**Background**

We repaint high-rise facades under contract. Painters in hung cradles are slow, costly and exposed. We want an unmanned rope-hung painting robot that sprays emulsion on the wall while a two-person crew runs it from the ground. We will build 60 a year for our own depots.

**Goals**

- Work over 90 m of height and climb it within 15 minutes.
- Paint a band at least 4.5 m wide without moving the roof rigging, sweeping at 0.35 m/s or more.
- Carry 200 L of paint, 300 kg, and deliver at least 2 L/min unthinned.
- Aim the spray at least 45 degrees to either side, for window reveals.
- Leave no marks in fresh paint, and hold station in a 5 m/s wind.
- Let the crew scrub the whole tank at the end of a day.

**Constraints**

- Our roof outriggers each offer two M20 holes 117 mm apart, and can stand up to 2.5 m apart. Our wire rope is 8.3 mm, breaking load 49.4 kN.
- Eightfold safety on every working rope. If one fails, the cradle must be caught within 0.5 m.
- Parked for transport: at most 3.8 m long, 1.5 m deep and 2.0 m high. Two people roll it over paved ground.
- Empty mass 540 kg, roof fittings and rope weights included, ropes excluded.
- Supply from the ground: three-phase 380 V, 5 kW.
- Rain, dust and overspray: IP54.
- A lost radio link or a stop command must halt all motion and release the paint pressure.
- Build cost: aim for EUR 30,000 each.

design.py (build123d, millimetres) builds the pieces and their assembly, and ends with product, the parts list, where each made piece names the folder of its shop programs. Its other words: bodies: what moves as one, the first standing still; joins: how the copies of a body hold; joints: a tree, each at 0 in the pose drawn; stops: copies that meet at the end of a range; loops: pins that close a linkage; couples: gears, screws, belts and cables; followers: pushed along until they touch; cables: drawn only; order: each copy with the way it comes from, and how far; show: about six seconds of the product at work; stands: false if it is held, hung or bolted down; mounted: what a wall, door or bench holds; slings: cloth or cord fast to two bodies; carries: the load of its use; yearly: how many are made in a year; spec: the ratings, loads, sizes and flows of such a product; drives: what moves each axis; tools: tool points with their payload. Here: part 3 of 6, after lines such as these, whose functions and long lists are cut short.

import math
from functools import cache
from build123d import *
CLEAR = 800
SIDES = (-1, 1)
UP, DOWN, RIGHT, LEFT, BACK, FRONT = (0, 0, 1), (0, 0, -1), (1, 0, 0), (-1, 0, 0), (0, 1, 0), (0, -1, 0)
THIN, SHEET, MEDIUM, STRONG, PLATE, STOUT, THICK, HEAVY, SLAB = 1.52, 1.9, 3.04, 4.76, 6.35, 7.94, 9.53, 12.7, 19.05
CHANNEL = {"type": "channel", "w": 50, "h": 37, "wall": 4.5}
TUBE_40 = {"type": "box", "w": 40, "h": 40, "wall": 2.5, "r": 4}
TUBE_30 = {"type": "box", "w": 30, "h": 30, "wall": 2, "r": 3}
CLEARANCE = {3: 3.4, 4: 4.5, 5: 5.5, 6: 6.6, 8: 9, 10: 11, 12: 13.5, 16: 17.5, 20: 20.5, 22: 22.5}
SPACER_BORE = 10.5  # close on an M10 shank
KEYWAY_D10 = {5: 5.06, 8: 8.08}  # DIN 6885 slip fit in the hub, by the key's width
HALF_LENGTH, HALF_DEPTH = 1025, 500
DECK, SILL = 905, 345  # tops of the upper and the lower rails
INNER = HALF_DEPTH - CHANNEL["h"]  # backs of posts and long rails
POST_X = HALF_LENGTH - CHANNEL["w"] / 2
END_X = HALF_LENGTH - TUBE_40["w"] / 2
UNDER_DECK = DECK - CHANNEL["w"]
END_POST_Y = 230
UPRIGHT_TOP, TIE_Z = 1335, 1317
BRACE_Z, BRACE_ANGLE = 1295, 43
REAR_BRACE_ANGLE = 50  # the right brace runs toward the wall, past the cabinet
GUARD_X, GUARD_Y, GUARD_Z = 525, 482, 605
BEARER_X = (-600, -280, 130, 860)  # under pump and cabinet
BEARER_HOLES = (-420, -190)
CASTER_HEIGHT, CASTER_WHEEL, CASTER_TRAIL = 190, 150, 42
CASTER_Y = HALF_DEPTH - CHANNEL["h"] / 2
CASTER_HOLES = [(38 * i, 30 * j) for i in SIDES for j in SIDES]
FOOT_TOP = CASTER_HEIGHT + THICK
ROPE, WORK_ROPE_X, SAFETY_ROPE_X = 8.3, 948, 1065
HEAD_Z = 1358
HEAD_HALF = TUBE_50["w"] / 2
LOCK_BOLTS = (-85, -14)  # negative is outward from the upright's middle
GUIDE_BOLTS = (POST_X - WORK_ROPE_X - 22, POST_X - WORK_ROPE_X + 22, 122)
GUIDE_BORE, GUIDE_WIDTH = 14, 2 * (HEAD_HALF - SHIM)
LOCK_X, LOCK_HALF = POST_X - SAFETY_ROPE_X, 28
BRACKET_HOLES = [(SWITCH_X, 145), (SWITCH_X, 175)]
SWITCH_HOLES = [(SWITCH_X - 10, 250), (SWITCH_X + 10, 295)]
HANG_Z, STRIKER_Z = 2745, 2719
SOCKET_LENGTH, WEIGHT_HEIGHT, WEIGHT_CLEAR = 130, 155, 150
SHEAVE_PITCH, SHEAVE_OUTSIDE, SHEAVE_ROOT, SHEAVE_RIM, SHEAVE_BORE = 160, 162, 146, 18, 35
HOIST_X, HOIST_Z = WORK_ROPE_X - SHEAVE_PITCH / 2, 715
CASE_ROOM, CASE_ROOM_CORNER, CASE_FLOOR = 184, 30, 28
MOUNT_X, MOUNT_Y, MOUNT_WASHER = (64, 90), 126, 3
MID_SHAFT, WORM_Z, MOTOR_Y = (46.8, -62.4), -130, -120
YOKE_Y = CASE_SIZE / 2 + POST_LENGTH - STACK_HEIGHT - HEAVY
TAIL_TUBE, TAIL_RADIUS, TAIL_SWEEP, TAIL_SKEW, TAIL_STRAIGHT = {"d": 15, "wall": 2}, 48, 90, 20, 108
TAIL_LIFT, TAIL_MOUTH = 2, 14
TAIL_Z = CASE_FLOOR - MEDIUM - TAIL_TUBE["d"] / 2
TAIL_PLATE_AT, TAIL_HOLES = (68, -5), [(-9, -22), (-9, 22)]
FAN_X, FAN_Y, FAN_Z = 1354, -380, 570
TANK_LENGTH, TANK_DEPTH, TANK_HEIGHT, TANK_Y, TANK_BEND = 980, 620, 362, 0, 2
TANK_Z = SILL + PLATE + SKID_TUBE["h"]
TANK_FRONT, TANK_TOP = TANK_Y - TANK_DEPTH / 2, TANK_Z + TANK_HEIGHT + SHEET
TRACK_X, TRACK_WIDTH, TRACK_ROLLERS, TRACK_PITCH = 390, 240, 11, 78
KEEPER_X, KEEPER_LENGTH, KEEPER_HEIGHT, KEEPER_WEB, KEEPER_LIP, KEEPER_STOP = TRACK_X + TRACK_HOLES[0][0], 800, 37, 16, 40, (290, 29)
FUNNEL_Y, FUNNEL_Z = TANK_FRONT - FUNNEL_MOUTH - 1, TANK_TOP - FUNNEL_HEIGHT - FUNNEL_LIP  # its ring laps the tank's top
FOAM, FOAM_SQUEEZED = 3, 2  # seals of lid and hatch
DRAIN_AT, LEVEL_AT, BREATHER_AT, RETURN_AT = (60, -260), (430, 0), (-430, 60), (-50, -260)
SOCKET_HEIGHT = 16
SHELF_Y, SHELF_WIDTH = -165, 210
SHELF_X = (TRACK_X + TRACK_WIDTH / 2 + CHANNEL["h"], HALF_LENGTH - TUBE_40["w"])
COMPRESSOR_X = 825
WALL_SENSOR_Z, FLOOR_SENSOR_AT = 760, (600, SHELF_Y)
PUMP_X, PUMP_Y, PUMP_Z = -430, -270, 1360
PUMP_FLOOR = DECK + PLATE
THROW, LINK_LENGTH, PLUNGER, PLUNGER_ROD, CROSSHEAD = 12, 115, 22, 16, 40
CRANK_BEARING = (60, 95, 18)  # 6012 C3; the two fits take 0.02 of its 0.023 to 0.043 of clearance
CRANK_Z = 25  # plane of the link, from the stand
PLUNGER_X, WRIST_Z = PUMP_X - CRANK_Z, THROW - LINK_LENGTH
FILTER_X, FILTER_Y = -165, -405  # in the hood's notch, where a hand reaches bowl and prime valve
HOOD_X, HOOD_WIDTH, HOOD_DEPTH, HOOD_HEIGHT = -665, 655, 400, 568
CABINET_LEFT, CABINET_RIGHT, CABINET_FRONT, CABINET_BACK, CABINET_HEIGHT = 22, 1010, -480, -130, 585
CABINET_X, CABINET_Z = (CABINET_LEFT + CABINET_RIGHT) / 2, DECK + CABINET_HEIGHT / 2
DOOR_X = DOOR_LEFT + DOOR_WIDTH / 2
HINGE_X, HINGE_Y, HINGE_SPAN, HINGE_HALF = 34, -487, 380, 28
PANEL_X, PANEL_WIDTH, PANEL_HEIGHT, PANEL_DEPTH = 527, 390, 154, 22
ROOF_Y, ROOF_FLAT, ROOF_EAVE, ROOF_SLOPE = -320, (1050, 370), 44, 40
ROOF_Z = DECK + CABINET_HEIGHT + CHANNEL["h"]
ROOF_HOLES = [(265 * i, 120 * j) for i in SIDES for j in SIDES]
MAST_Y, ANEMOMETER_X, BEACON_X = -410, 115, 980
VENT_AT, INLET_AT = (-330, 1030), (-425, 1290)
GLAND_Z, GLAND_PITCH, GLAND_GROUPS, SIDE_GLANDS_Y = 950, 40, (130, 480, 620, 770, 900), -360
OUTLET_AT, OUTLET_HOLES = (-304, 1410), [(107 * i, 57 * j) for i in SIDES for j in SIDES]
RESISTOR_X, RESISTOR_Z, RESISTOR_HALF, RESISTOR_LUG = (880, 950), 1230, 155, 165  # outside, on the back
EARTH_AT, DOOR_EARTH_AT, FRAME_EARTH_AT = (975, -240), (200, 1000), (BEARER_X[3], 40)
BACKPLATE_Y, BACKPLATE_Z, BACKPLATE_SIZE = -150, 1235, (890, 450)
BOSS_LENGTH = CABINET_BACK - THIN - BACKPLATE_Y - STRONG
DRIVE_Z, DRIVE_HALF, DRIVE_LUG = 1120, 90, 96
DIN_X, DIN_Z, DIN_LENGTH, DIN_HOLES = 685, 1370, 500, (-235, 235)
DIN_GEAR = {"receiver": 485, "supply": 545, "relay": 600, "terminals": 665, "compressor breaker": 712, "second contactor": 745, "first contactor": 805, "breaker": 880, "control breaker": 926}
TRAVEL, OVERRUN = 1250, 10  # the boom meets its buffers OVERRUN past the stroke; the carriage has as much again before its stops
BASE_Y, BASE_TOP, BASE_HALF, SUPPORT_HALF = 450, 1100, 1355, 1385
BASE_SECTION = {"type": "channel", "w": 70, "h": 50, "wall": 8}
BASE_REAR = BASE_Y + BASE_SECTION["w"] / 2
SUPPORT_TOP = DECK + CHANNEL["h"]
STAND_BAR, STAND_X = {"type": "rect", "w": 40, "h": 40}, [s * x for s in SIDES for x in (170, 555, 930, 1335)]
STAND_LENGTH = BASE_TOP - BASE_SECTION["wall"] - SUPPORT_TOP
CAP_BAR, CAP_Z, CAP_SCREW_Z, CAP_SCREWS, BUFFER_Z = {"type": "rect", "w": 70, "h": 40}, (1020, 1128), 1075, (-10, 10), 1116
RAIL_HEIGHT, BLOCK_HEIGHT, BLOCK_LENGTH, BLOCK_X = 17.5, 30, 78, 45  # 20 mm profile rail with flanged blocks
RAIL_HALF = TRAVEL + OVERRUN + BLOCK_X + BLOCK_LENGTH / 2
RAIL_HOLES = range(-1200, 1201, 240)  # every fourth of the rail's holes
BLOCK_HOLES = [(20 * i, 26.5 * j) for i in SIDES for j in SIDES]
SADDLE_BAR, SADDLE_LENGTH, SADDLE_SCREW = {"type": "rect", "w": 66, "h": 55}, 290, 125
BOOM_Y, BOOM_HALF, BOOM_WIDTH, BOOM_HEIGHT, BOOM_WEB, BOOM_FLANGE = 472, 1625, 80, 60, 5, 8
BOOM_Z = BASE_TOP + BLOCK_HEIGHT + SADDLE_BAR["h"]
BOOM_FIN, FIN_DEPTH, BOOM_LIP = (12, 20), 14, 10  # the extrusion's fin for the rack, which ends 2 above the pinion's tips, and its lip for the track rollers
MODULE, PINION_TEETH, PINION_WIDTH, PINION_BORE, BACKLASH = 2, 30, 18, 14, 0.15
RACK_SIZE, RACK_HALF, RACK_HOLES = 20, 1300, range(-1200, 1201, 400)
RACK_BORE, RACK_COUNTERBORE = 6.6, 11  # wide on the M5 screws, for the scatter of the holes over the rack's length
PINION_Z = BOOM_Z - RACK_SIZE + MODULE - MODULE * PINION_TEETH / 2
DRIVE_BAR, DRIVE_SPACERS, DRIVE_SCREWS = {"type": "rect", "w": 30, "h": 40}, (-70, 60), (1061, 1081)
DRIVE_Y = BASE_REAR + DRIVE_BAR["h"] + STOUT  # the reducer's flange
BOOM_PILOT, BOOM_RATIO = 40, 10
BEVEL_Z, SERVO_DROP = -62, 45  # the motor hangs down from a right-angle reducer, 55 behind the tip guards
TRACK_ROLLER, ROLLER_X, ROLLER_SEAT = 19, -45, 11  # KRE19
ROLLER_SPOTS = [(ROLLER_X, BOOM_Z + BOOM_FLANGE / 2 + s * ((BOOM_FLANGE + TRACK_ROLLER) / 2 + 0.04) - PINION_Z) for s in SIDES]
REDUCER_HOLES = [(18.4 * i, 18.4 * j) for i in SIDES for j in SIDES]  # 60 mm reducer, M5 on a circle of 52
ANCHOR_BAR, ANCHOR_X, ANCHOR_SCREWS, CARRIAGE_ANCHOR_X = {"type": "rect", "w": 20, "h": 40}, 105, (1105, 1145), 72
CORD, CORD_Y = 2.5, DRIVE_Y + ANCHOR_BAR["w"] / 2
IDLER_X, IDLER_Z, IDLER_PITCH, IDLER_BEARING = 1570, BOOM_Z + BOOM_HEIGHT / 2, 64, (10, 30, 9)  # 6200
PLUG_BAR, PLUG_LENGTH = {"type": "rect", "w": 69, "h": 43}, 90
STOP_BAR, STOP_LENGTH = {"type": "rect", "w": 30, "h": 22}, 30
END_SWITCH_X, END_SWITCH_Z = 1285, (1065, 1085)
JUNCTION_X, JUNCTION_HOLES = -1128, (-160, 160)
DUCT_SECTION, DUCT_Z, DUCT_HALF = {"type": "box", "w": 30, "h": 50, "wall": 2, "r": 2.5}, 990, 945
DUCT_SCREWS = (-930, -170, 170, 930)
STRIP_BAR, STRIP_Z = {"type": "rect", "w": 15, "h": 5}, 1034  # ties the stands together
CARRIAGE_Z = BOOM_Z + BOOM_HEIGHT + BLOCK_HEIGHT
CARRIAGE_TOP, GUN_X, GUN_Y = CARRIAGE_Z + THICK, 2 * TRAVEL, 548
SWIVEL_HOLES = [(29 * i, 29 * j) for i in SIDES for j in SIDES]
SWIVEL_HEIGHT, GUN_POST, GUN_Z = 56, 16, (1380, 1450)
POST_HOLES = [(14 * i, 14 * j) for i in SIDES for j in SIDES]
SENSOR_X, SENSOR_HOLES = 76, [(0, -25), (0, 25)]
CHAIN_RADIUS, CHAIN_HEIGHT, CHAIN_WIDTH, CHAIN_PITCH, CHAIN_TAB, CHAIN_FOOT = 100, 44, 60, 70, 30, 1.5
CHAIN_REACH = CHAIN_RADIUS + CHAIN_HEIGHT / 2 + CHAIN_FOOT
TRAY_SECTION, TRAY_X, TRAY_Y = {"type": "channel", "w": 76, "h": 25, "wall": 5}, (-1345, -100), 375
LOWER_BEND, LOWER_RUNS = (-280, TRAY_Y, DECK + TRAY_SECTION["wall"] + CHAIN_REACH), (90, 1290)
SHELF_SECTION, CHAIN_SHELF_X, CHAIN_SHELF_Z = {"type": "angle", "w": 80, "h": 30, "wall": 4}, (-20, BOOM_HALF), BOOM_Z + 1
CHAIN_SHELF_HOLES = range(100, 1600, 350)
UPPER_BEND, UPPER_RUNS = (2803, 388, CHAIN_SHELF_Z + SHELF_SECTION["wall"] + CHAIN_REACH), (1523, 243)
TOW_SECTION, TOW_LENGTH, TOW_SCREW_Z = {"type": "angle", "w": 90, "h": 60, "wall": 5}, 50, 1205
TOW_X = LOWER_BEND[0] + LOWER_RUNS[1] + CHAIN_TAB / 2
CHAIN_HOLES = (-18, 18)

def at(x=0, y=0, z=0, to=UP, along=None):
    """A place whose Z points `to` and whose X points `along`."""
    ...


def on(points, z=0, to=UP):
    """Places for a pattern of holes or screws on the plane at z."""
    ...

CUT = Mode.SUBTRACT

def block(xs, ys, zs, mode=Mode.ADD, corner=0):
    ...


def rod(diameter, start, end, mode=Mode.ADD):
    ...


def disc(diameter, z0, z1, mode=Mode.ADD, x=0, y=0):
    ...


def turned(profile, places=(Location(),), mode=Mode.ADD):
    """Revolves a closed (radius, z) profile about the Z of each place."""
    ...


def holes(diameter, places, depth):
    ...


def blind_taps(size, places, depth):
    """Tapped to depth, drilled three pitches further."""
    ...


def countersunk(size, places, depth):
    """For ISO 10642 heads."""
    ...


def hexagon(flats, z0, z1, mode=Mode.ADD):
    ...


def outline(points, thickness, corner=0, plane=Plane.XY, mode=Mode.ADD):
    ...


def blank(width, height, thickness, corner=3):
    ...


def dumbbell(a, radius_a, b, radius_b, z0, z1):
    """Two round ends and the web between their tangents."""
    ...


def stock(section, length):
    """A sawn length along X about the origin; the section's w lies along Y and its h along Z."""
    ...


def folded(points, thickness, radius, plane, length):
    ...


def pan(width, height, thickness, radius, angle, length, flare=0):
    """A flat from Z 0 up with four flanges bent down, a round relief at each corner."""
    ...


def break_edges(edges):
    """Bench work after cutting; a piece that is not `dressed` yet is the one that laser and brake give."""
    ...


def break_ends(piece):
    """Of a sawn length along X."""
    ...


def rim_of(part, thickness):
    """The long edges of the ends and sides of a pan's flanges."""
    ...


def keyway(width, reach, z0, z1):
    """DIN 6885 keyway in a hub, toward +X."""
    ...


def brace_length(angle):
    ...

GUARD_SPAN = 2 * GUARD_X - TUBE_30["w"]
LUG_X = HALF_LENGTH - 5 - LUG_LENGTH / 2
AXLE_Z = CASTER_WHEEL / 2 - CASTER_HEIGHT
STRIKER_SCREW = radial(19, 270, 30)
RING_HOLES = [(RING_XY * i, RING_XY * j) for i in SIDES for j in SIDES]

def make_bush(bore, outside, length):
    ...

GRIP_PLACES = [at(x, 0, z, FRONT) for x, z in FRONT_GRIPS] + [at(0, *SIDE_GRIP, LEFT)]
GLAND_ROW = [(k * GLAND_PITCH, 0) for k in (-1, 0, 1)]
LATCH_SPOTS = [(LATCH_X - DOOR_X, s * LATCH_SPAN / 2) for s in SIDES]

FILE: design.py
def make_latch_cam():
    with BuildPart() as piece:
        dumbbell((0, 0), 11, (25, 0), 8, 0, MEDIUM)
        top = piece.faces().sort_by(Axis.Z)[-1]
        chamfer(top.edges(), 5, 1.8, reference=top)  # ramp that draws the door onto its seal
        block((-3.6, 3.6), (-3.6, 3.6), (0, MEDIUM), CUT)
    return piece.part


def make_roof_bearer():
    with BuildPart() as piece:
        stock(CHANNEL, 300)
        holes(4, on([(y, 0) for x, y in ROOF_HOLES if x > 0], 0, DOWN), CHANNEL["wall"])
    return piece.part


def make_roof(dressed=True):
    with BuildPart() as piece:
        pan(*ROOF_FLAT, THIN, 2, ROOF_SLOPE, ROOF_EAVE, flare=ROOF_EAVE * math.cos(math.radians(ROOF_SLOPE)))
        if dressed:
            break_edges(rim_of(piece.part, THIN))
        holes(CLEARANCE[4], on(ROOF_HOLES, THIN), THIN)
        holes(CLEARANCE[20], on([(x - CABINET_X, MAST_Y - ROOF_Y) for x in (ANEMOMETER_X, BEACON_X)], THIN), THIN)
    return piece.part


def make_anemometer():
    with BuildPart() as piece:
        turned([(0, -14), (10, -14), (10, 0), (22, 0), (22, 75), (13, 100), (3.05, 100), (3.05, 70), (0, 70)])
    return piece.part


def make_wind_cups():
    with BuildPart() as piece:
        turned([(0, 71), (3, 71), (3, 100.1), (11, 100.1), (11, 126), (0, 132)])
        for turn in (-25, 95, 215):
            rod(4, (0, 0, 122), (Rot(0, 0, turn) * Pos(42, 0, 122)).position)
            cup = Rot(0, 0, turn) * at(60, -3, 122, BACK)
            turned([(20, 0), (18.5, 8), (14, 14.5), (7.5, 18.5), (0, 20), (0, 18.5), (7, 17), (13, 13.5), (17, 7.5), (18.5, 0)], [cup])
    return piece.part


def make_beacon_post():
    with BuildPart() as piece:
        turned([(0, -14), (10, -14), (10, 0), (21, 0), (21, 45), (9, 55), (9, 105), (30, 140), (32, 155), (0, 155)])
    return piece.part


def make_beacon_dome():
    with BuildPart() as piece:
        turned([(0, 155), (32, 155), (32, 200), (27, 214), (15, 222), (0, 224)])
    return piece.part


# ---------------------------------------------------------------- slide
def make_base_beam():
    """Back on Z 0; the leg toward the wall is at -Y."""
    with BuildPart() as piece:
        stock(BASE_SECTION, 2 * BASE_HALF)
        countersunk(8, on([(x, 0) for x in STAND_X], 0, DOWN), BASE_SECTION["wall"])
        holes(5, on([(x, 0) for x in RAIL_HOLES], 0, DOWN), BASE_SECTION["wall"])
        for size, xs, zs in ((6, DRIVE_SPACERS, DRIVE_SCREWS), (4, (-END_SWITCH_X, END_SWITCH_X), END_SWITCH_Z)):
            holes(size, [at(x, -BASE_SECTION["w"] / 2, BASE_TOP - z, FRONT) for x in xs for z in zs], BASE_SECTION["wall"])
    return piece.part


STAND_Z = SUPPORT_TOP + STAND_LENGTH / 2


def make_stand():
    """X upward; the holes across take an end cap, the cable duct and the tie strip."""
    with BuildPart() as piece:
        stock(STAND_BAR, STAND_LENGTH)
        blind_taps(10, [at(-STAND_LENGTH / 2, to=LEFT)], 24)
        blind_taps(8, [at(STAND_LENGTH / 2, to=RIGHT)], 15)
        holes(6, on([(CAP_SCREW_Z - STAND_Z, y) for y in CAP_SCREWS], STAND_BAR["h"] / 2), STAND_BAR["h"])
        blind_taps(5, [at(DUCT_Z - STAND_Z, -STAND_BAR["w"] / 2, 0, FRONT)], 12)
        blind_taps(5, [at(STRIP_Z - STAND_Z, STAND_BAR["w"] / 2, 0, BACK)], 10)
    return piece.part


def make_tie_strip():
    with BuildPart() as piece:
        stock(STRIP_BAR, 2 * BASE_HALF)
        holes(CLEARANCE[5], on([(x, 0) for x in STAND_X], STRIP_BAR["h"] / 2), STRIP_BAR["h"])
    return piece.part


def make_end_cap():
    middle = sum(CAP_Z) / 2
    with BuildPart() as piece:
        stock(CAP_BAR, CAP_Z[1] - CAP_Z[0])
        holes(CLEARANCE[6], on([(CAP_SCREW_Z - middle, y) for y in CAP_SCREWS], CAP_BAR["h"] / 2), CAP_BAR["h"])
        blind_taps(6, [at(BUFFER_Z - middle, 0, -CAP_BAR["h"] / 2, DOWN)], 14)
    return piece.part


def make_buffer():
    length = BASE_HALF - RAIL_HALF
    with BuildPart() as piece:
        turned([(0, -10), (3, -10), (3, 0), (10, 0), (10, length - 1), (9, length), (0, length)])
    return piece.part


RAIL_SECTION = [(10, 0), (10, 4.5), (7, 7.5), (7, 10), (10, 13), (10, 15.5), (8, RAIL_HEIGHT)]


def make_guide_rail():
    with BuildPart() as piece:
        outline(RAIL_SECTION + [(-y, z) for y, z in RAIL_SECTION[::-1]], 2 * RAIL_HALF, plane=Plane.YZ.offset(-RAIL_HALF))
        holes(6, on([(x, 0) for x in RAIL_HOLES], RAIL_HEIGHT), RAIL_HEIGHT)
        holes(9.5, on([(x, 0) for x in RAIL_HOLES], RAIL_HEIGHT), 8.5)
    return piece.part


def make_guide_block():
    way = [(y + 0.06, z + 0.06 * (z == RAIL_HEIGHT)) for y, z in RAIL_SECTION]
    with BuildPart() as piece:
        block((-BLOCK_LENGTH / 2, BLOCK_LENGTH / 2), (-21, 21), (4.6, BLOCK_HEIGHT - 1))
        block((-26, 26), (-31.5, 31.5), (BLOCK_HEIGHT - 10, BLOCK_HEIGHT))
        outline(way + [(-y, z) for y, z in way[::-1]], BLOCK_LENGTH, plane=Plane.YZ.offset(-BLOCK_LENGTH / 2), mode=CUT)
        holes(6, on(BLOCK_HOLES, BLOCK_HEIGHT), 10)
    return piece.part


BLOCK_SPOTS = [(s * BLOCK_X + x, y) for s in SIDES for x, y in BLOCK_HOLES]


def make_saddle():
    under = -SADDLE_BAR["h"] / 2
    with BuildPart() as piece:
        stock(SADDLE_BAR, SADDLE_LENGTH)
        blind_taps(5, on(BLOCK_SPOTS, under, DOWN), 13)
        countersunk(8, on([(s * SADDLE_SCREW, 0) for s in SIDES], under, DOWN), SADDLE_BAR["h"])
    return piece.part


BOOM_SECTION = {
    "type": "polygon",
    "outline": [(-BOOM_WIDTH / 2, 0), (BOOM_FIN[0], 0), (BOOM_FIN[0], -FIN_DEPTH), (BOOM_FIN[1], -FIN_DEPTH), (BOOM_FIN[1], 0), (BOOM_WIDTH / 2 + BOOM_LIP, 0),
                (BOOM_WIDTH / 2 + BOOM_LIP, BOOM_FLANGE), (BOOM_WIDTH / 2, BOOM_FLANGE), (BOOM_WIDTH / 2, BOOM_HEIGHT), (-BOOM_WIDTH / 2, BOOM_HEIGHT)],
    "holes": [[(BOOM_WEB - BOOM_WIDTH / 2, BOOM_FLANGE), (BOOM_WIDTH / 2 - BOOM_WEB, BOOM_FLANGE), (BOOM_WIDTH / 2 - BOOM_WEB, BOOM_HEIGHT - BOOM_FLANGE), (BOOM_WEB - BOOM_WIDTH / 2, BOOM_HEIGHT - BOOM_FLANGE)]],
}
RACK_SCREW_Z, SHELF_SCREW_Z, STOP_X = -8, 19, RAIL_HALF + OVERRUN + STOP_LENGTH / 2
TOW_HOLES = (-13, 13)


def make_boom():
    side = BOOM_WIDTH / 2
    with BuildPart() as piece:
        stock(BOOM_SECTION, 2 * BOOM_HALF)
        break_ends(piece)
        holes(5, on([(x, 0) for x in RAIL_HOLES], BOOM_HEIGHT), BOOM_FLANGE)
        holes(6, on([(s * STOP_X, 0) for s in SIDES], BOOM_HEIGHT), BOOM_FLANGE)
        holes(8, on([(s * SADDLE_SCREW, BASE_Y - BOOM_Y) for s in SIDES], 0, DOWN), BOOM_FLANGE)
        holes(5, [at(x, BOOM_FIN[1], RACK_SCREW_Z, BACK) for x in RACK_HOLES], BOOM_FIN[1] - BOOM_FIN[0])
        holes(4, [at(x, -side, SHELF_SCREW_Z, FRONT) for x in CHAIN_SHELF_HOLES] + [at(TOW_X - TRAVEL + x, -side, TOW_SCREW_Z - BOOM_Z, FRONT) for x in TOW_HOLES], BOOM_WEB)
        holes(SPACER_BORE, [at(s * IDLER_X, side, IDLER_Z - BOOM_Z, BACK) for s in SIDES], BOOM_WEB)
    return piece.part


def make_boom_plug():
    with BuildPart() as piece:
        stock(PLUG_BAR, PLUG_LENGTH)
        blind_taps(10, [at(IDLER_X - BOOM_HALF + PLUG_LENGTH / 2, PLUG_BAR["w"] / 2, 0, BACK)], 22)
    return piece.part


def make_rail_stop():
    with BuildPart() as piece:
        stock(STOP_BAR, STOP_LENGTH)
        holes(CLEARANCE[6], [at(z=STOP_BAR["h"] / 2)], STOP_BAR["h"])
    return piece.part


def make_rack():
    """Teeth downward, a gap over the pinion."""
    pitch, lean = math.pi * MODULE, math.tan(math.radians(20))
    line, first = MODULE - RACK_SIZE, math.ceil((TRAVEL - RACK_HALF) / pitch) + 1
    teeth = []
    for k in range(first, int((TRAVEL + RACK_HALF) / pitch)):
        gap, mouth, root = k * pitch - TRAVEL, pitch / 4 + MODULE * lean, pitch / 4 - 1.25 * MODULE * lean
        teeth += [(gap - mouth, -RACK_SIZE), (gap - root, line + 1.25 * MODULE), (gap + root, line + 1.25 * MODULE), (gap + mouth, -RACK_SIZE)]
    with BuildPart() as piece:
        outline([(-RACK_HALF, 0), (-RACK_HALF, -RACK_SIZE), *teeth, (RACK_HALF, -RACK_SIZE), (RACK_HALF, 0)], RACK_SIZE, plane=Plane.XZ.offset(-RACK_SIZE))
        screws = [at(x, RACK_SIZE, RACK_SCREW_Z, BACK) for x in RACK_HOLES]
        holes(RACK_BORE, screws, RACK_SIZE)
        holes(RACK_COUNTERBORE, screws, 6)
    return piece.part


PINION_KEY = (5, 9.3)  # DIN 6885
PINION_KEYWAY = (KEYWAY_D10[PINION_KEY[0]], PINION_KEY[1])
PINION_SEAT = DRIVE_Y - BOOM_Y - BOOM_WIDTH / 2 + 1


def make_pinion():
    pitch = MODULE * PINION_TEETH / 2
    base, root, tip = pitch * math.cos(math.radians(20)), pitch - 1.25 * MODULE, pitch + MODULE
    involute = lambda r: math.tan(math.acos(base / r)) - math.acos(base / r)
    half = lambda r: (math.pi * MODULE / 2 - BACKLASH) / (2 * pitch) + involute(pitch) - involute(r)
    flank = [(root, half(base) + 0.012), *((r, half(r)) for r in (base + (tip - base) * k / 5 for k in range(6)))]
    spot = lambda r, a: (r * math.cos(a), r * math.sin(a))
    step = 2 * math.pi / PINION_TEETH
    with BuildPart() as piece:
        with BuildSketch():
            with BuildLine():
                for k in range(PINION_TEETH):
                    rise, fall = ([spot(r, k * step + s * a) for r, a in flank] for s in SIDES)
                    Line(rise[:2]), Spline(rise[1:]), RadiusArc(rise[-1], fall[-1], -tip), Spline(fall[:0:-1]), Line(fall[1], fall[0])
                    RadiusArc(fall[0], spot(root, (k + 1) * step - flank[0][1]), -root)
            make_face()
        extrude(amount=PINION_WIDTH)
        bore = PINION_BORE / 2
        turned([(0, 0), (bore + 0.3, 0), (bore, 0.3), (bore, PINION_WIDTH - 0.3), (bore + 0.3, PINION_WIDTH), (0, PINION_WIDTH)], mode=CUT)
        keyway(*PINION_KEYWAY, 0, PINION_WIDTH)
    return piece.part


DRIVE_SPOTS = [(x, z - PINION_Z) for x in DRIVE_SPACERS for z in DRIVE_SCREWS]
ANCHOR_SPOTS = [(ANCHOR_X, z - PINION_Z) for z in ANCHOR_SCREWS]


def make_drive_plate():
    """Wide holes let it shift 1.2 either way, to bring the track rollers to the boom's height."""
    with BuildPart() as piece:
        outline([(-88, -88), (128, -88), (128, 31), (0, 31), (ROLLER_X + 18, 82), (ROLLER_X - 18, 82), (-88, 31)], STOUT, corner=6)
        for diameter, spots in ((BOOM_PILOT, [(0, 0)]), (CLEARANCE[5], REDUCER_HOLES), (8.5, DRIVE_SPOTS), (6, ANCHOR_SPOTS), (ROLLER_SEAT, ROLLER_SPOTS)):
            holes(diameter, on(spots, STOUT), STOUT)
    return piece.part


def make_track_roller():
    """The origin lies on the face that bears on the plate."""
    rim, collar = TRACK_ROLLER / 2, ROLLER_SEAT / 2 - 0.01
    with BuildPart() as piece:
        turned([(0, -16), (4, -16), (4, -7), (collar, -7), (collar, 0), (7.5, 0), (7.5, 0.6), (rim, 0.6), (rim, 11), (rim - 0.6, 11.6), (0, 11.6)])
        hexagon(4, -16, -12, CUT)
    return piece.part


def make_drive_spacer():
    middle = sum(DRIVE_SCREWS) / 2
    with BuildPart() as piece:
        stock(DRIVE_BAR, 42)
        holes(CLEARANCE[6], on([(z - middle, 0) for z in DRIVE_SCREWS], DRIVE_BAR["h"] / 2), DRIVE_BAR["h"])
    return piece.part


def make_boom_reducer():
    with BuildPart() as piece:
        disc(60, BEVEL_Z + 30, 0)
        block((-30, 30), (-SERVO_DROP, 31), (BEVEL_Z - 30, BEVEL_Z + 30), corner=6)
        disc(BOOM_PILOT - 0.04, 0, 3)
        turned([(0, 3), (8.55, 3), (8.55, -24), (22, -24), (22, -80), (0, -80)], mode=CUT)
        turned([(0, 0), (14, 0), (14, -30), (7.05, -30), (7.05, -SERVO_DROP), (0, -SERVO_DROP)], [at(0, 0, BEVEL_Z, BACK)], CUT)
        holes(5, on(REDUCER_HOLES), 10)
    return piece.part


def make_reducer_shaft():
    end = PINION_SEAT + PINION_WIDTH - 0.5
    with BuildPart() as piece:
        turned([(0, BEVEL_Z + 14), (21, BEVEL_Z + 14), (21, -25), (8.5, -25), (8.5, PINION_SEAT), (6.99, PINION_SEAT), (6.99, end - 0.5), (6.5, end), (0, end)])
        block((0.02 - PINION_KEY[0] / 2, PINION_KEY[0] / 2 - 0.02), (5, PINION_KEY[1] - 0.3), (PINION_SEAT + 1, end - 1))
        holes(5, [at(z=end)], 12)
    return piece.part


SERVO_SOCKETS = (-92, -122)


def make_boom_servo():
    """The origin is the middle of its flange."""
    with BuildPart() as piece:
        block((-30, 30), (-30, 30), (-110, 0), corner=8)
        disc(56, -135, -110)  # encoder
        for z in SERVO_SOCKETS:
            rod(16, (0, 0, z), (0, -44, z))  # keyed sockets
        turned([(0, 0), (7.05, 0), (7.05, -12), (17, -12), (17, -80), (7.05, -80), (7.05, -101), (0, -101)], mode=CUT)
    return piece.part


def make_servo_rotor():
    with BuildPart() as piece:
        turned([(0, 32), (13, 32), (13, 22), (7, 22), (7, -14), (16.5, -14), (16.5, -78), (7, -78), (7, -100), (0, -100)])
    return piece.part


CORD_LOW, CORD_HIGH = IDLER_Z - IDLER_PITCH / 2, IDLER_Z + IDLER_PITCH / 2
BASE_ANCHOR_Z, CARRIAGE_ANCHOR_Z = (ANCHOR_SCREWS[0] - 12, CORD_LOW + 12), (CORD_HIGH - 12, CARRIAGE_Z)
ANCHOR_HOLES = (-11, 11)


def make_base_anchor():
    middle = sum(BASE_ANCHOR_Z) / 2
    with BuildPart() as piece:
        stock(ANCHOR_BAR, BASE_ANCHOR_Z[1] - BASE_ANCHOR_Z[0])
        holes(CLEARANCE[6], [at(z - middle, ANCHOR_BAR["w"] / 2, 0, BACK) for z in ANCHOR_SCREWS], ANCHOR_BAR["w"])
        holes(6, [at(CORD_LOW - middle, 0, ANCHOR_BAR["h"] / 2)], ANCHOR_BAR["h"])
    return piece.part


def make_carriage_anchor():
    length, middle = CARRIAGE_ANCHOR_Z[1] - CARRIAGE_ANCHOR_Z[0], sum(CARRIAGE_ANCHOR_Z) / 2
    with BuildPart() as piece:
        stock(ANCHOR_BAR, length)
        blind_taps(6, [at(length / 2, 0, z, RIGHT) for z in ANCHOR_HOLES], 13)
        holes(6, [at(CORD_HIGH - middle, 0, ANCHOR_BAR["h"] / 2)], ANCHOR_BAR["h"])
    return piece.part


STUD_LENGTH = 45


def make_cord_stud():
    """Swaged on the cord and screwed in to tension it."""
    with BuildPart() as piece:
        turned([(0, -15), (3, -15), (3, 12), (4, 13), (4, STUD_LENGTH), (0, STUD_LENGTH)])
    return piece.part


def make_idler():
    seat, rim, root, face = IDLER_BEARING[1] / 2 - 0.01, IDLER_PITCH / 2 + 4, (IDLER_PITCH - CORD) / 2 - 0.1, IDLER_BEARING[2] / 2
    with BuildPart() as piece:
        turned([(seat - 2, -6), (rim - 0.5, -6), (rim, -5.5), (rim, -3), (root, -1.5), (root, 1.5), (rim, 3), (rim, 5.5), (rim - 0.5, 6), (seat + 0.5, 6), (seat, 5.5), (seat, -face), (seat - 2, -face)])
    return piece.part


def make_idler_spacer():
    return make_bush(SPACER_BORE, 16, CORD_Y - IDLER_BEARING[2] / 2 - BOOM_Y - BOOM_WIDTH / 2)


def make_end_switch():
    with BuildPart() as piece:
        block((-10, 10), (END_SWITCH_Z[0] - BASE_TOP - 10, 30), (0, 14), corner=2)
        holes(CLEARANCE[4], on([(0, z - BASE_TOP) for z in END_SWITCH_Z], 14), 14)
    return piece.part


def make_junction_box():
    with BuildPart() as piece:
        block((-170, 170), (-22, 22), (0, 4), corner=5)
        block((-150, 150), (-38, 38), (4, 66), corner=8)
        block((-152, 152), (-40, 40), (66, 82), corner=10)
        holes(CLEARANCE[4], on([(x, 0) for x in JUNCTION_HOLES], 4), 4)
    return piece.part


def make_cable_duct():
    with BuildPart() as piece:
        stock(DUCT_SECTION, 2 * DUCT_HALF)
        holes(CLEARANCE[5], [at(x, DUCT_SECTION["wall"] - DUCT_SECTION["w"] / 2, 0, BACK) for x in DUCT_SCREWS], DUCT_SECTION["wall"])
        holes(11, [at(x, DUCT_SECTION["w"] / 2, 0, BACK) for x in DUCT_SCREWS], DUCT_SECTION["wall"])
    return piece.part

LOWER_TAB_X, UPPER_TAB_X = LOWER_BEND[0] + LOWER_RUNS[0] + CHAIN_TAB / 2, UPPER_BEND[0] - UPPER_RUNS[0] - CHAIN_TAB / 2
CARRIAGE_TAB_X = UPPER_BEND[0] - UPPER_RUNS[1] - CHAIN_TAB / 2
BOOM_FRONT = BOOM_Y - BOOM_WIDTH / 2


def make_chain_tray():
    middle, wall = sum(TRAY_X) / 2, TRAY_SECTION["wall"]
    with BuildPart() as piece:
        stock(TRAY_SECTION, TRAY_X[1] - TRAY_X[0])
        break_ends(piece)
        countersunk(4, on([(x - middle, 0) for x in BEARER_X[:2]], wall), wall)
        holes(4, on([(LOWER_TAB_X - middle, y) for y in CHAIN_HOLES], wall), wall)
    return piece.part


def make_chain_shelf():
    """X runs against the boom's."""
    middle, wall = sum(CHAIN_SHELF_X) / 2, SHELF_SECTION["wall"]
    with BuildPart() as piece:
        stock(SHELF_SECTION, CHAIN_SHELF_X[1] - CHAIN_SHELF_X[0])
        break_ends(piece)
        holes(CLEARANCE[4], [at(middle - x, 0, BOOM_Z + SHELF_SCREW_Z - CHAIN_SHELF_Z, FRONT) for x in CHAIN_SHELF_HOLES], wall)
        holes(4, on([(middle + TRAVEL - UPPER_TAB_X, BOOM_FRONT - UPPER_BEND[1] + y) for y in CHAIN_HOLES], wall), wall)
    return piece.part


TOW_Z = LOWER_BEND[2] + CHAIN_REACH


def make_tow_angle():
    wall = TOW_SECTION["wall"]
    with BuildPart() as piece:
        stock(TOW_SECTION, TOW_LENGTH)
        holes(CLEARANCE[4], [at(x, 0, TOW_SCREW_Z - TOW_Z, FRONT) for x in TOW_HOLES], wall)
        holes(4, on([(0, BOOM_FRONT - TRAY_Y + y) for y in CHAIN_HOLES], wall), wall)
    return piece.part


def make_cable_chain(runs, towed_from_above):
    """Links about the bend's centre; both runs go toward -X, the fixed one below."""
    bend, half, side = math.pi * CHAIN_RADIUS, CHAIN_HEIGHT / 2, CHAIN_WIDTH / 2
    length = sum(runs) + bend

    def along(s):
        if s < runs[0]:
            return Location((s - runs[0], -CHAIN_RADIUS))
        turn = min((s - runs[0]) / bend, 1) * 180
        return Rot(0, 0, turn) * Location((max(s - runs[0] - bend, 0), -CHAIN_RADIUS))

    links = round(length / CHAIN_PITCH)
    middles = [along((k + 0.5) * length / links) for k in range(links)]
    pins = [along(k * length / links) for k in range(1, links)]
    with BuildPart() as piece:
        with BuildSketch(Plane.XY.offset(-side), Plane.XY.offset(side - 4)):
            Circle(CHAIN_RADIUS + half)
            Circle(CHAIN_RADIUS - half, mode=CUT)
            Rectangle(400, 400, align=(Align.MAX, Align.CENTER), mode=CUT)
            for run, y in zip(runs, (-CHAIN_RADIUS, CHAIN_RADIUS)):
                with Locations((0, y)):
                    Rectangle(run, CHAIN_HEIGHT, align=(Align.MAX, Align.CENTER))
            with Locations(*pins):
                Circle(7, mode=CUT)
            with Locations(*[pin * Pos(0, s * half) for pin in pins for s in SIDES]):
                Rectangle(9, 9, rotation=45, mode=CUT)
        extrude(amount=4)
        with BuildSketch(Plane.XY.offset(2 - side)):
            with Locations(*[middle * Pos(0, s * (half - 3.5)) for middle in middles for s in SIDES]):
                Rectangle(30, 3)
        extrude(amount=CHAIN_WIDTH - 4)
        upper = (CHAIN_REACH - 4, CHAIN_REACH) if towed_from_above else (2 * CHAIN_RADIUS - CHAIN_REACH, 2 * CHAIN_RADIUS - CHAIN_REACH + 4)
        for run, ys in zip(runs, ((-CHAIN_REACH, 4 - CHAIN_REACH), upper)):
            block((-run - CHAIN_TAB, 15 - run), ys, (-side, side))
            holes(CLEARANCE[4], [at(-run - CHAIN_TAB / 2, ys[1], z, BACK) for z in CHAIN_HOLES], 4)
    return piece.part


GUN_OFFSET = GUN_Y - BOOM_Y


def make_carriage_plate():
    with BuildPart() as piece:
        half = [(80, -BOOM_WIDTH / 2), (80, 22), (102, 40), (102, GUN_OFFSET + 40)]
        outline(half + [(-x, y) for x, y in half[::-1]], THICK, corner=8)
        holes(CLEARANCE[6], on(BLOCK_SPOTS, THICK), THICK)
        holes(5, on([(x, GUN_OFFSET + y) for x, y in SWIVEL_HOLES], THICK), THICK)
        holes(4, on([(s * SENSOR_X + x, GUN_OFFSET + y) for s in SIDES for x, y in SENSOR_HOLES], THICK), THICK)
        countersunk(6, on([(CARRIAGE_ANCHOR_X + x, CORD_Y - BOOM_Y) for x in ANCHOR_HOLES], THICK), THICK)
    return piece.part


BRACKET_SPOTS = [(x, y) for x, y in BLOCK_SPOTS if x > 0 > y]


def make_chain_bracket():
    top, web, chain = UPPER_BEND[2] + 2 * CHAIN_RADIUS - CHAIN_REACH - CARRIAGE_TOP, -BOOM_WIDTH / 2 - 6, UPPER_BEND[1] - BOOM_Y
    with BuildPart() as piece:
        folded([(chain - 32, top - MEDIUM), (web, top - MEDIUM), (web, 0), (-12, 0)], MEDIUM, 3.1, Plane.YZ.offset(10), 70)
        holes(CLEARANCE[6], on(BRACKET_SPOTS, MEDIUM), MEDIUM)
        holes(CLEARANCE[4], on([(CARRIAGE_TAB_X - GUN_X, chain + y) for y in CHAIN_HOLES], top), MEDIUM)
    return piece.part


def make_swivel_case():
    with BuildPart() as piece:
        blank(70, 70, 8, corner=6)
        disc(66, 8, SWIVEL_HEIGHT - 4)
        rod(16, (-12, 0, 32), (-12, -42, 32))  # keyed socket
        holes(50.1, [at(z=SWIVEL_HEIGHT - 4)], 12)
        holes(CLEARANCE[5], on(SWIVEL_HOLES, 8), 8)
    return piece.part


def make_swivel_output():
    with BuildPart() as piece:
        disc(50, SWIVEL_HEIGHT - 15.9, SWIVEL_HEIGHT)
        holes(4, on(POST_HOLES, SWIVEL_HEIGHT), 9)
        holes(20, [at(z=SWIVEL_HEIGHT)], 4)
    return piece.part


POST_Z, POST_FLANGE, POST_HEIGHT = CARRIAGE_TOP + SWIVEL_HEIGHT, 6, 135
DOG_SCREW, DOG_HOLE, DOG_DEPTH, DOG_SPOTS = 16, 4.1, 3, [at(0, -GUN_POST / 2, z - POST_Z, FRONT) for z in GUN_Z]  # a set screw's dog clocks each gun


def make_gun_post():
    post = GUN_POST / 2 - 0.02
    with BuildPart() as piece:
        turned([(0, -3), (9.5, -3), (9.98, -2.5), (9.98, 0), (24.5, 0), (25, 0.5), (25, POST_FLANGE - 0.5), (24.5, POST_FLANGE), (post, POST_FLANGE), (post, POST_HEIGHT - 1), (post - 1, POST_HEIGHT), (0, POST_HEIGHT)])
        holes(CLEARANCE[4], on(POST_HOLES, POST_FLANGE), POST_FLANGE)
        turned([(0, 0), (DOG_HOLE / 2, 0), (DOG_HOLE / 2, -DOG_DEPTH), (0, -DOG_DEPTH - 0.3 * DOG_HOLE)], DOG_SPOTS, CUT)
    return piece.part


def make_spray_gun():
    with BuildPart() as piece:
        block((-20, 20), (-20, 62), (-20, 20), corner=5)
        rod(22.2, (0, 62, 0), (0, 84, 0))  # 7/8-14 for the tip guard
        rod(14, (-32, 38, 0), (32, 38, 0))  # paint in and through
        disc(12, -26, 26, Mode.ADD, 0, 22)  # pilot air
        disc(GUN_POST, -20, 20, CUT)
        holes(6, [at(0, -20, 0, FRONT)], 14)
    return piece.part


def make_tip_guard():
    with BuildPart() as piece:
        rod(30, (0, 70, 0), (0, 104, 0))
        for s in SIDES:
            outline([(s * 5, 100), (s * 14, 100), (s * 30, 130), (s * 25, 132)][::s], 22, plane=Plane.XY.offset(-11))
        rod(22.2, (0, 70, 0), (0, 84, 0), CUT)
        disc(9, 0, 28, Mode.ADD, 0, 94)  # reversible tip
        rod(3, (0, 84, 0), (0, 104, 0), CUT)
    return piece.part


def make_sensor(window):
    """Range finder or camera."""
    with BuildPart() as piece:
        block((-18, 18), (-32, 32), (0, 3), corner=3)
        block((-18, 18), (-19, 19), (3, 46), corner=3)
        rod(window, (0, 19, 31), (0, 20.5, 31))
        holes(CLEARANCE[4], on(SENSOR_HOLES, 3), 3)
    return piece.part


def make_distance_sensor():
    """Looks along Z."""
    with BuildPart() as piece:
        block((-16, 16), (-32, 32), (0, 3), corner=3)
        block((-16, 16), (-19, 19), (3, 30), corner=3)
        disc(20, 30, 31.5)
        holes(CLEARANCE[4], on(SENSOR_HOLES, 3), 3)
    return piece.part


# ---------------------------------------------------------------- standard parts
@cache
def make_cap_screw(size, length):
    """ISO 4762."""
    head, key = {3: (5.5, 2.5), 4: (7, 3), 5: (8.5, 4), 6: (10, 5), 8: (13, 6), 10: (16, 8), 12: (18, 10)}[size]
    with BuildPart() as piece:
        turned([(0, -length), (size / 2, -length), (size / 2, 0), (head / 2, 0), (head / 2, size), (0, size)])
        hexagon(key, 0.45 * size, size, CUT)
    return piece.part


@cache
def make_button_screw(size, length):
    """ISO 7380."""
    head, high, key = {3: (5.7, 1.65, 2), 4: (7.6, 2.2, 2.5), 5: (9.5, 2.75, 3), 6: (10.5, 3.3, 4), 10: (17.5, 5.5, 6)}[size]
    with BuildPart() as piece:
        turned([(0, -length), (size / 2, -length), (size / 2, 0), (head / 2, 0), (head / 2, 0.3 * high), (0.65 * key, high), (0, high)])
        hexagon(key, 0.3 * high, high, CUT)
    return piece.part


@cache
def make_sunk_screw(size, length):
    """ISO 10642."""
    with BuildPart() as piece:
        turned([(0, -length), (size / 2, -length), (size / 2, -0.62 * size), (1.12 * size, 0), (0, 0)])
        hexagon({4: 2.5, 6: 4, 8: 5}[size], -0.45 * size, 0, CUT)
    return piece.part


@cache
def make_set_screw(size, length):
    """ISO 4026."""
    with BuildPart() as piece:
        turned([(0, -length), (0.38 * size, -length), (size / 2, 0.6 - length), (size / 2, 0), (0, 0)])
        hexagon(size / 2, -0.7 * size, 0, CUT)
    return piece.part


def make_dog_screw():
    """ISO 4028, M6 x 16."""
    with BuildPart() as piece:
        turned([(0, -DOG_SCREW), (2, -DOG_SCREW), (2, DOG_DEPTH - DOG_SCREW), (3, DOG_DEPTH + 1 - DOG_SCREW), (3, 0), (0, 0)])
        hexagon(3, -3.5, 0, CUT)
    return piece.part


@cache
def make_tapping_screw(size, length):
    with BuildPart() as piece:
        turned([(0, -length), (0.1 * size, -length), (size / 2, 0.8 * size - length), (size / 2, 0), (0.95 * size, 0), (0.95 * size, 0.48 * size), (0.62 * size, 0.83 * size), (0, 0.83 * size)])
    return piece.part


FLATS = {4: 7, 6: 10, 8: 13, 10: 16, 12: 18, 16: 24, 20: 30, 22: 27}


@cache
def make_bolt(size, length):
    """ISO 4017."""
    with BuildPart() as piece:
        hexagon(FLATS[size], 0, {10: 6.4, 12: 7.5, 16: 10}[size])
        disc(size, -length, 0)
    return piece.part


@cache
def make_nut(size, height, collar=0):
    with BuildPart() as piece:
        hexagon(FLATS[size], 0, height)
        if collar:
            disc(FLATS[size] - 1.5, height, height + collar)
        disc(size, 0, height + collar, CUT)
    return piece.part


def make_locknut(size):
    """ISO 7040."""
    return make_nut(size, *{4: (3.2, 1.8), 6: (5.2, 1.8), 8: (6.8, 2.4), 10: (8.4, 3), 12: (10.8, 3.6), 16: (14.8, 4.8)}[size])


def make_ring(bore, outside, width):
    """A washer, a pin or a bearing's ring."""
    with BuildPart() as piece:
        turned([(bore / 2, 0), (outside / 2, 0), (outside / 2, width), (bore / 2, width)])
    return piece.part


def make_inner_ring(bore, outside, width):
    return make_ring(bore, bore + 0.32 * (outside - bore), width)


def make_outer_ring(bore, outside, width):
    return make_ring(bore + 0.32 * (outside - bore) + 0.1, outside, width)


# ---------------------------------------------------------------- where the copies stand
RAISED = Pos(0, 0, CLEAR)
CORNERS = [(i, j) for i in SIDES for j in SIDES]
CASTERS = [at(i * POST_X, j * CASTER_Y, CASTER_HEIGHT) for i, j in CORNERS]
HEADS = [at(s * POST_X, 0, HEAD_Z, (0, s, 0), (-s, 0, 0)) for s in SIDES]
LOCKS = [head * Pos(LOCK_X, 0) for head in HEADS]
ROPE_X = [s * x for s in SIDES for x in (WORK_ROPE_X, SAFETY_ROPE_X)]
SOCKETS = [at(x, 0, HANG_Z + SOCKET_LENGTH, FRONT) for x in ROPE_X]
STRIKERS = [at(s * SAFETY_ROPE_X, 0, STRIKER_Z) for s in SIDES]
HOISTS = [at(s * HOIST_X, 0, HOIST_Z, FRONT) for s in SIDES]
HOIST_MOTORS = [hoist * at(0, MOTOR_Y, WORM_Z, BACK) for hoist in HOISTS]
RING_POSTS = [hoist * Pos(s * x, y) for s, hoist in zip(SIDES, HOISTS) for x, y in RING_HOLES[:3]]
YOKES = [hoist * at(0, YOKE_Y, 0, BACK) for hoist in HOISTS]
TAILS = [hoist * Pos(s * SHEAVE_PITCH / 2, SHEAVE_PITCH / 2 + TAIL_LIFT - TAIL_RADIUS, TAIL_Z) * Rot(0, 90 - s * (90 + TAIL_SKEW), 0) for s, hoist in zip(SIDES, HOISTS)]
TAIL_PLATES = [hoist * at(s * TAIL_PLATE_AT[0], TAIL_PLATE_AT[1], CASE_FLOOR - MEDIUM, along=(s, 0, 0)) for s, hoist in zip(SIDES, HOISTS)]
MOUNTS = [hoist * at(s * x, j * MOUNT_Y, -HEAD_HALF) for s, hoist in zip(SIDES, HOISTS) for x in MOUNT_X for j in SIDES]
FANS = [at(s * FAN_X, FAN_Y, FAN_Z, FRONT, (-s, 0, 0)) for s in SIDES]
GUARDS = [fan * Rot(turn, 0, 0) for fan in FANS for turn in (0, 180)]
FAN_PLATES = [at(s * HALF_LENGTH, FAN_Y, FAN_Z, (s, 0, 0)) for s in SIDES]
TRACKS = [at(s * TRACK_X, 0, SILL) for s in SIDES]
RIM = at(0, FUNNEL_Y, TANK_TOP + PLATE)
LID, HATCH_TOP = RIM * Pos(0, 0, FOAM_SQUEEZED), at(0, TANK_Y, TANK_TOP + PLATE)
KEEPERS = [at(s * KEEPER_X, 0, SILL + 3, along=(0, -s, 0)) for s in SIDES]
KEEPER_STOPS = [keeper * Pos(s * KEEPER_STOP[0], KEEPER_STOP[1], KEEPER_HEIGHT) for s, keeper in zip(SIDES, KEEPERS)]
DRAIN = at(*DRAIN_AT, TANK_Z - SOCKET_HEIGHT, DOWN)
COMPRESSOR = at(COMPRESSOR_X, SHELF_Y, SILL)
DISTANCE_SENSORS = [at(s * POST_X, INNER + CHANNEL["wall"], WALL_SENSOR_Z, BACK) for s in SIDES] + [at(*FLOOR_SENSOR_AT, SILL - STRONG, DOWN)]
PUMP = at(PUMP_X, PUMP_Y, PUMP_Z, LEFT, FRONT)
PUMP_MOTOR, CRANK = PUMP * Pos(0, 0, -HEAVY), PUMP * Pos(0, THROW, CRANK_Z - CRANK_BEARING[2] / 2)
WET_END, FILTER = at(PLUNGER_X, PUMP_Y, PUMP_Z), at(FILTER_X, FILTER_Y, PUMP_FLOOR, along=BACK)
HOOD = at(HOOD_X, -HALF_DEPTH, DECK)
GRIPS = [HOOD * place for place in GRIP_PLACES]
DOOR = at(DOOR_X, -HALF_DEPTH, CABINET_Z, FRONT)
PANEL_Y = THIN + PANEL_DEPTH - HALF_DEPTH
PANEL = at(PANEL_X, PANEL_Y, CABINET_Z, FRONT)
LATCHES = [DOOR * place for place in on(LATCH_SPOTS)]
HINGES = [at(HINGE_X, HINGE_Y, CABINET_Z + s * HINGE_SPAN / 2) for s in SIDES]
BACKPLATE = at(DOOR_X, BACKPLATE_Y, BACKPLATE_Z, FRONT)
STRIPS = [at(x, CABINET_BACK, GLAND_Z, BACK) for x in GLAND_GROUPS] + [at(CABINET_RIGHT, SIDE_GLANDS_Y, GLAND_Z, RIGHT)]
GLANDS, LARGE_GLANDS = [strip * place for strip in STRIPS for place in on(GLAND_ROW, STRONG)], (0, 10, 15)
VENT, INLET = at(CABINET_LEFT + THIN, *VENT_AT, RIGHT), at(CABINET_RIGHT, *INLET_AT, RIGHT)
OUTLET = at(CABINET_RIGHT, *OUTLET_AT, RIGHT)
RESISTORS = [at(x, CABINET_BACK + BOSS_LENGTH, RESISTOR_Z, BACK) for x in RESISTOR_X]
RESISTOR_FEET = [resistor * Pos(0, s * RESISTOR_LUG) for resistor in RESISTORS for s in SIDES]
EARTHS = [at(*EARTH_AT, DECK + THIN), at(DOOR_EARTH_AT[0], THIN - HALF_DEPTH, DOOR_EARTH_AT[1], BACK), at(*FRAME_EARTH_AT, DECK)]  # cabinet, door, frame
CABINET_BOLTS, PUMP_BOLTS = ([(x, y) for x in xs for y in BEARER_HOLES] for xs in (BEARER_X[2:], BEARER_X[:2]))
ROOF = at(CABINET_X, ROOF_Y, ROOF_Z)
MASTS = [at(x, MAST_Y, ROOF_Z + THIN) for x in (ANEMOMETER_X, BEACON_X)]
BASE, DRIVE = at(0, BASE_Y, BASE_TOP), at(0, DRIVE_Y, PINION_Z, FRONT)
BOOM_MOTOR = DRIVE * at(0, -SERVO_DROP, BEVEL_Z, BACK, DOWN)
END_SWITCHES = [at(s * END_SWITCH_X, BASE_REAR, BASE_TOP, BACK, LEFT) for s in SIDES]
BOOM, CARRIAGE, SWIVEL = at(TRAVEL, BOOM_Y, BOOM_Z), at(GUN_X, BOOM_Y, CARRIAGE_Z), at(GUN_X, GUN_Y, CARRIAGE_TOP)
IDLERS = [at(TRAVEL + s * IDLER_X, CORD_Y, IDLER_Z, BACK) for s in SIDES]
STUDS = [at(x + s * ANCHOR_BAR["h"] / 2, CORD_Y, z, (s, 0, 0)) for x, z in ((ANCHOR_X, CORD_LOW), (GUN_X + CARRIAGE_ANCHOR_X, CORD_HIGH)) for s in SIDES]
SENSORS = [SWIVEL * Pos(s * SENSOR_X, 0) for s in SIDES]
CHAIN_END = at(CARRIAGE_TAB_X, UPPER_BEND[1], UPPER_BEND[2] + 2 * CHAIN_RADIUS - CHAIN_REACH)
GUNS = [at(GUN_X, GUN_Y, z) for z in GUN_Z]


def each(frames, places):
    """Every place in every frame; either may be a single one."""
    frames, places = ([v] if isinstance(v, Location) else v for v in (frames, places))
    return [frame * place for frame in frames for place in places]


def brace_place(side, angle):
    """From a head plate down to the end rail: the left one toward the front, the right one toward the wall."""
    way = Vector(0, side * math.cos(math.radians(angle)), -math.sin(math.radians(angle)))
    middle = Vector(side * POST_X, side * (HEAD_HALF + PLATE), BRACE_Z) + way * brace_length(angle) / 2
    return at(*middle, (-side, 0, 0), tuple(way))


def on_rail(name):
    return [at(DIN_GEAR[name], BACKPLATE_Y, DIN_Z, FRONT)]


def in_row(xs):
    return [at(x, BACKPLATE_Y, DRIVE_Z, FRONT) for x in xs]


PLACES = {
    # Frame
    "Post": [at(i * POST_X, j * INNER, (UNDER_DECK + FOOT_TOP) / 2, (0, j, 0), UP) for i, j in CORNERS],
    "Top rail": [at(0, s * INNER, (DECK + UNDER_DECK) / 2, (0, s, 0)) for s in SIDES],
    "Bottom rail": [at(0, s * INNER, SILL - CHANNEL["w"] / 2, (0, s, 0), (-s, 0, 0)) for s in SIDES],
    "End sill": [at(s * END_X, 0, SILL - TUBE_40["h"] / 2, along=BACK) for s in SIDES],
    "End rail": [at(i * END_X, j * (INNER + HEAD_HALF) / 2, DECK - TUBE_40["h"] / 2, along=BACK) for i, j in CORNERS],
    "Upright": [at(s * POST_X, 0, (UPRIGHT_TOP + SILL) / 2, RIGHT, UP) for s in SIDES],
    "End post": [at(i * END_X, j * END_POST_Y, (DECK - TUBE_40["h"] + SILL) / 2, RIGHT, UP) for i, j in CORNERS],
    "Fan rail": [at(s * END_X, -(INNER + END_POST_Y + TUBE_40["w"] / 2) / 2, FAN_Z, along=BACK) for s in SIDES],
    "Tie bar": [at(z=TIE_Z)],
    "Brace": [brace_place(-1, BRACE_ANGLE)],
    "Rear brace": [brace_place(1, REAR_BRACE_ANGLE)],
    "Head plate": each(HEADS, [at(z=HEAD_HALF), at(z=-HEAD_HALF - PLATE)]),
    "Foot plate": CASTERS,
    "Guard post": [at(i * GUARD_X, j * GUARD_Y, (UNDER_DECK + SILL) / 2, (i, 0, 0), UP) for i, j in CORNERS],
    "Rear guard": [at(0, GUARD_Y, GUARD_Z)],
    "Side guard": [at(s * GUARD_X, 0, GUARD_Z - 20, along=BACK) for s in SIDES],
    "Gate bar": [at(0, -GUARD_Y, GUARD_Z)],
    "Gate screw": [at(s * (GUARD_SPAN / 2 + TUBE_30["wall"]), -GUARD_Y, GUARD_Z, (s, 0, 0)) for s in SIDES],
    "Track bearer": [at(i * TRACK_X + j * TRACK_WIDTH / 2, 0, SILL - CHANNEL["w"] / 2, (j, 0, 0), (0, j, 0)) for i, j in CORNERS],
    "Deck bearer": [at(x, 0, DECK, DOWN, BACK) for x in BEARER_X],
    "Slide support": [at(0, BASE_Y, SUPPORT_TOP, DOWN)],
    "Fan plate": FAN_PLATES,
    "Hoist lug": [at(i * LUG_X, HEAD_HALF, HOIST_Z + j * MOUNT_Y, BACK, (i, 0, 0)) for i, j in CORNERS],
    "Compressor shelf": [at(sum(SHELF_X) / 2, SHELF_Y, SILL - STRONG)],
    "Caster plate": CASTERS,
    "Caster fork": CASTERS,
    "Caster wheel": each(CASTERS, at(0, -CASTER_TRAIL, AXLE_Z, RIGHT)),
    "Caster screw": each(CASTERS, on(CASTER_HOLES, -5, DOWN)),
    "Cable clip": [at(x, -HALF_DEPTH, (DECK + UNDER_DECK) / 2, FRONT) for x in range(-720, 760, 290)],
    "Distance sensor": DISTANCE_SENSORS,
    "Distance sensor screw": each(DISTANCE_SENSORS, on(SENSOR_HOLES, 3)),
    # Ropes and safety locks
    "Hanger plate": [at(s * (WORK_ROPE_X + SAFETY_ROPE_X) / 2, HEAVY / 2, HANG_Z + SOCKET_LENGTH, FRONT) for s in SIDES],
    "Rope socket": SOCKETS,
    "Socket bolt": each(SOCKETS, at(z=15)),
    "Socket nut": each(SOCKETS, at(z=-15, to=DOWN)),
    "Striker": STRIKERS,
    "Striker screw": each(STRIKERS, STRIKER_SCREW),
    "Rope weight": [at(x, -TAIL_Z * (abs(x) == WORK_ROPE_X), WEIGHT_CLEAR - CLEAR) for x in ROPE_X],
    "Rope guide": each(HEADS, on([(x, 0) for x in GUIDE_BOLTS])),
    "Guide sleeve": each(HEADS, on([(x, 0) for x in GUIDE_BOLTS], -GUIDE_WIDTH / 2)),
    "Guide shim": each(HEADS, [at(x, 0, s * GUIDE_WIDTH / 2, (0, 0, s)) for x in GUIDE_BOLTS for s in SIDES]),
    "Guide bolt": each(HEADS, on([(x, 0) for x in GUIDE_BOLTS], HEAD_HALF + PLATE)),
    "Guide nut": each(HEADS, on([(x, 0) for x in GUIDE_BOLTS], -HEAD_HALF - PLATE, DOWN)),
    "Lock case": LOCKS,
    "Lock arm": LOCKS,
    "Lock bolt": each(HEADS, on([(x, 0) for x in LOCK_BOLTS], HEAD_HALF + PLATE)),
    "Lock nut": each(HEADS, on([(x, 0) for x in LOCK_BOLTS], -HEAD_HALF - PLATE, DOWN)),
    "Lock shim": each(HEADS, [at(x, 0, s * GUIDE_WIDTH / 2, (0, 0, s)) for x in LOCK_BOLTS for s in SIDES]),
    "Switch bracket": each(LOCKS, at(z=LOCK_HALF)),
    "Bracket screw": each(LOCKS, on(BRACKET_HOLES, LOCK_HALF + MEDIUM)),
    "Limit switch": LOCKS,
    "Switch lever": LOCKS,
    "Switch screw": each(LOCKS, on(SWITCH_HOLES, LOCK_HALF + MEDIUM)),
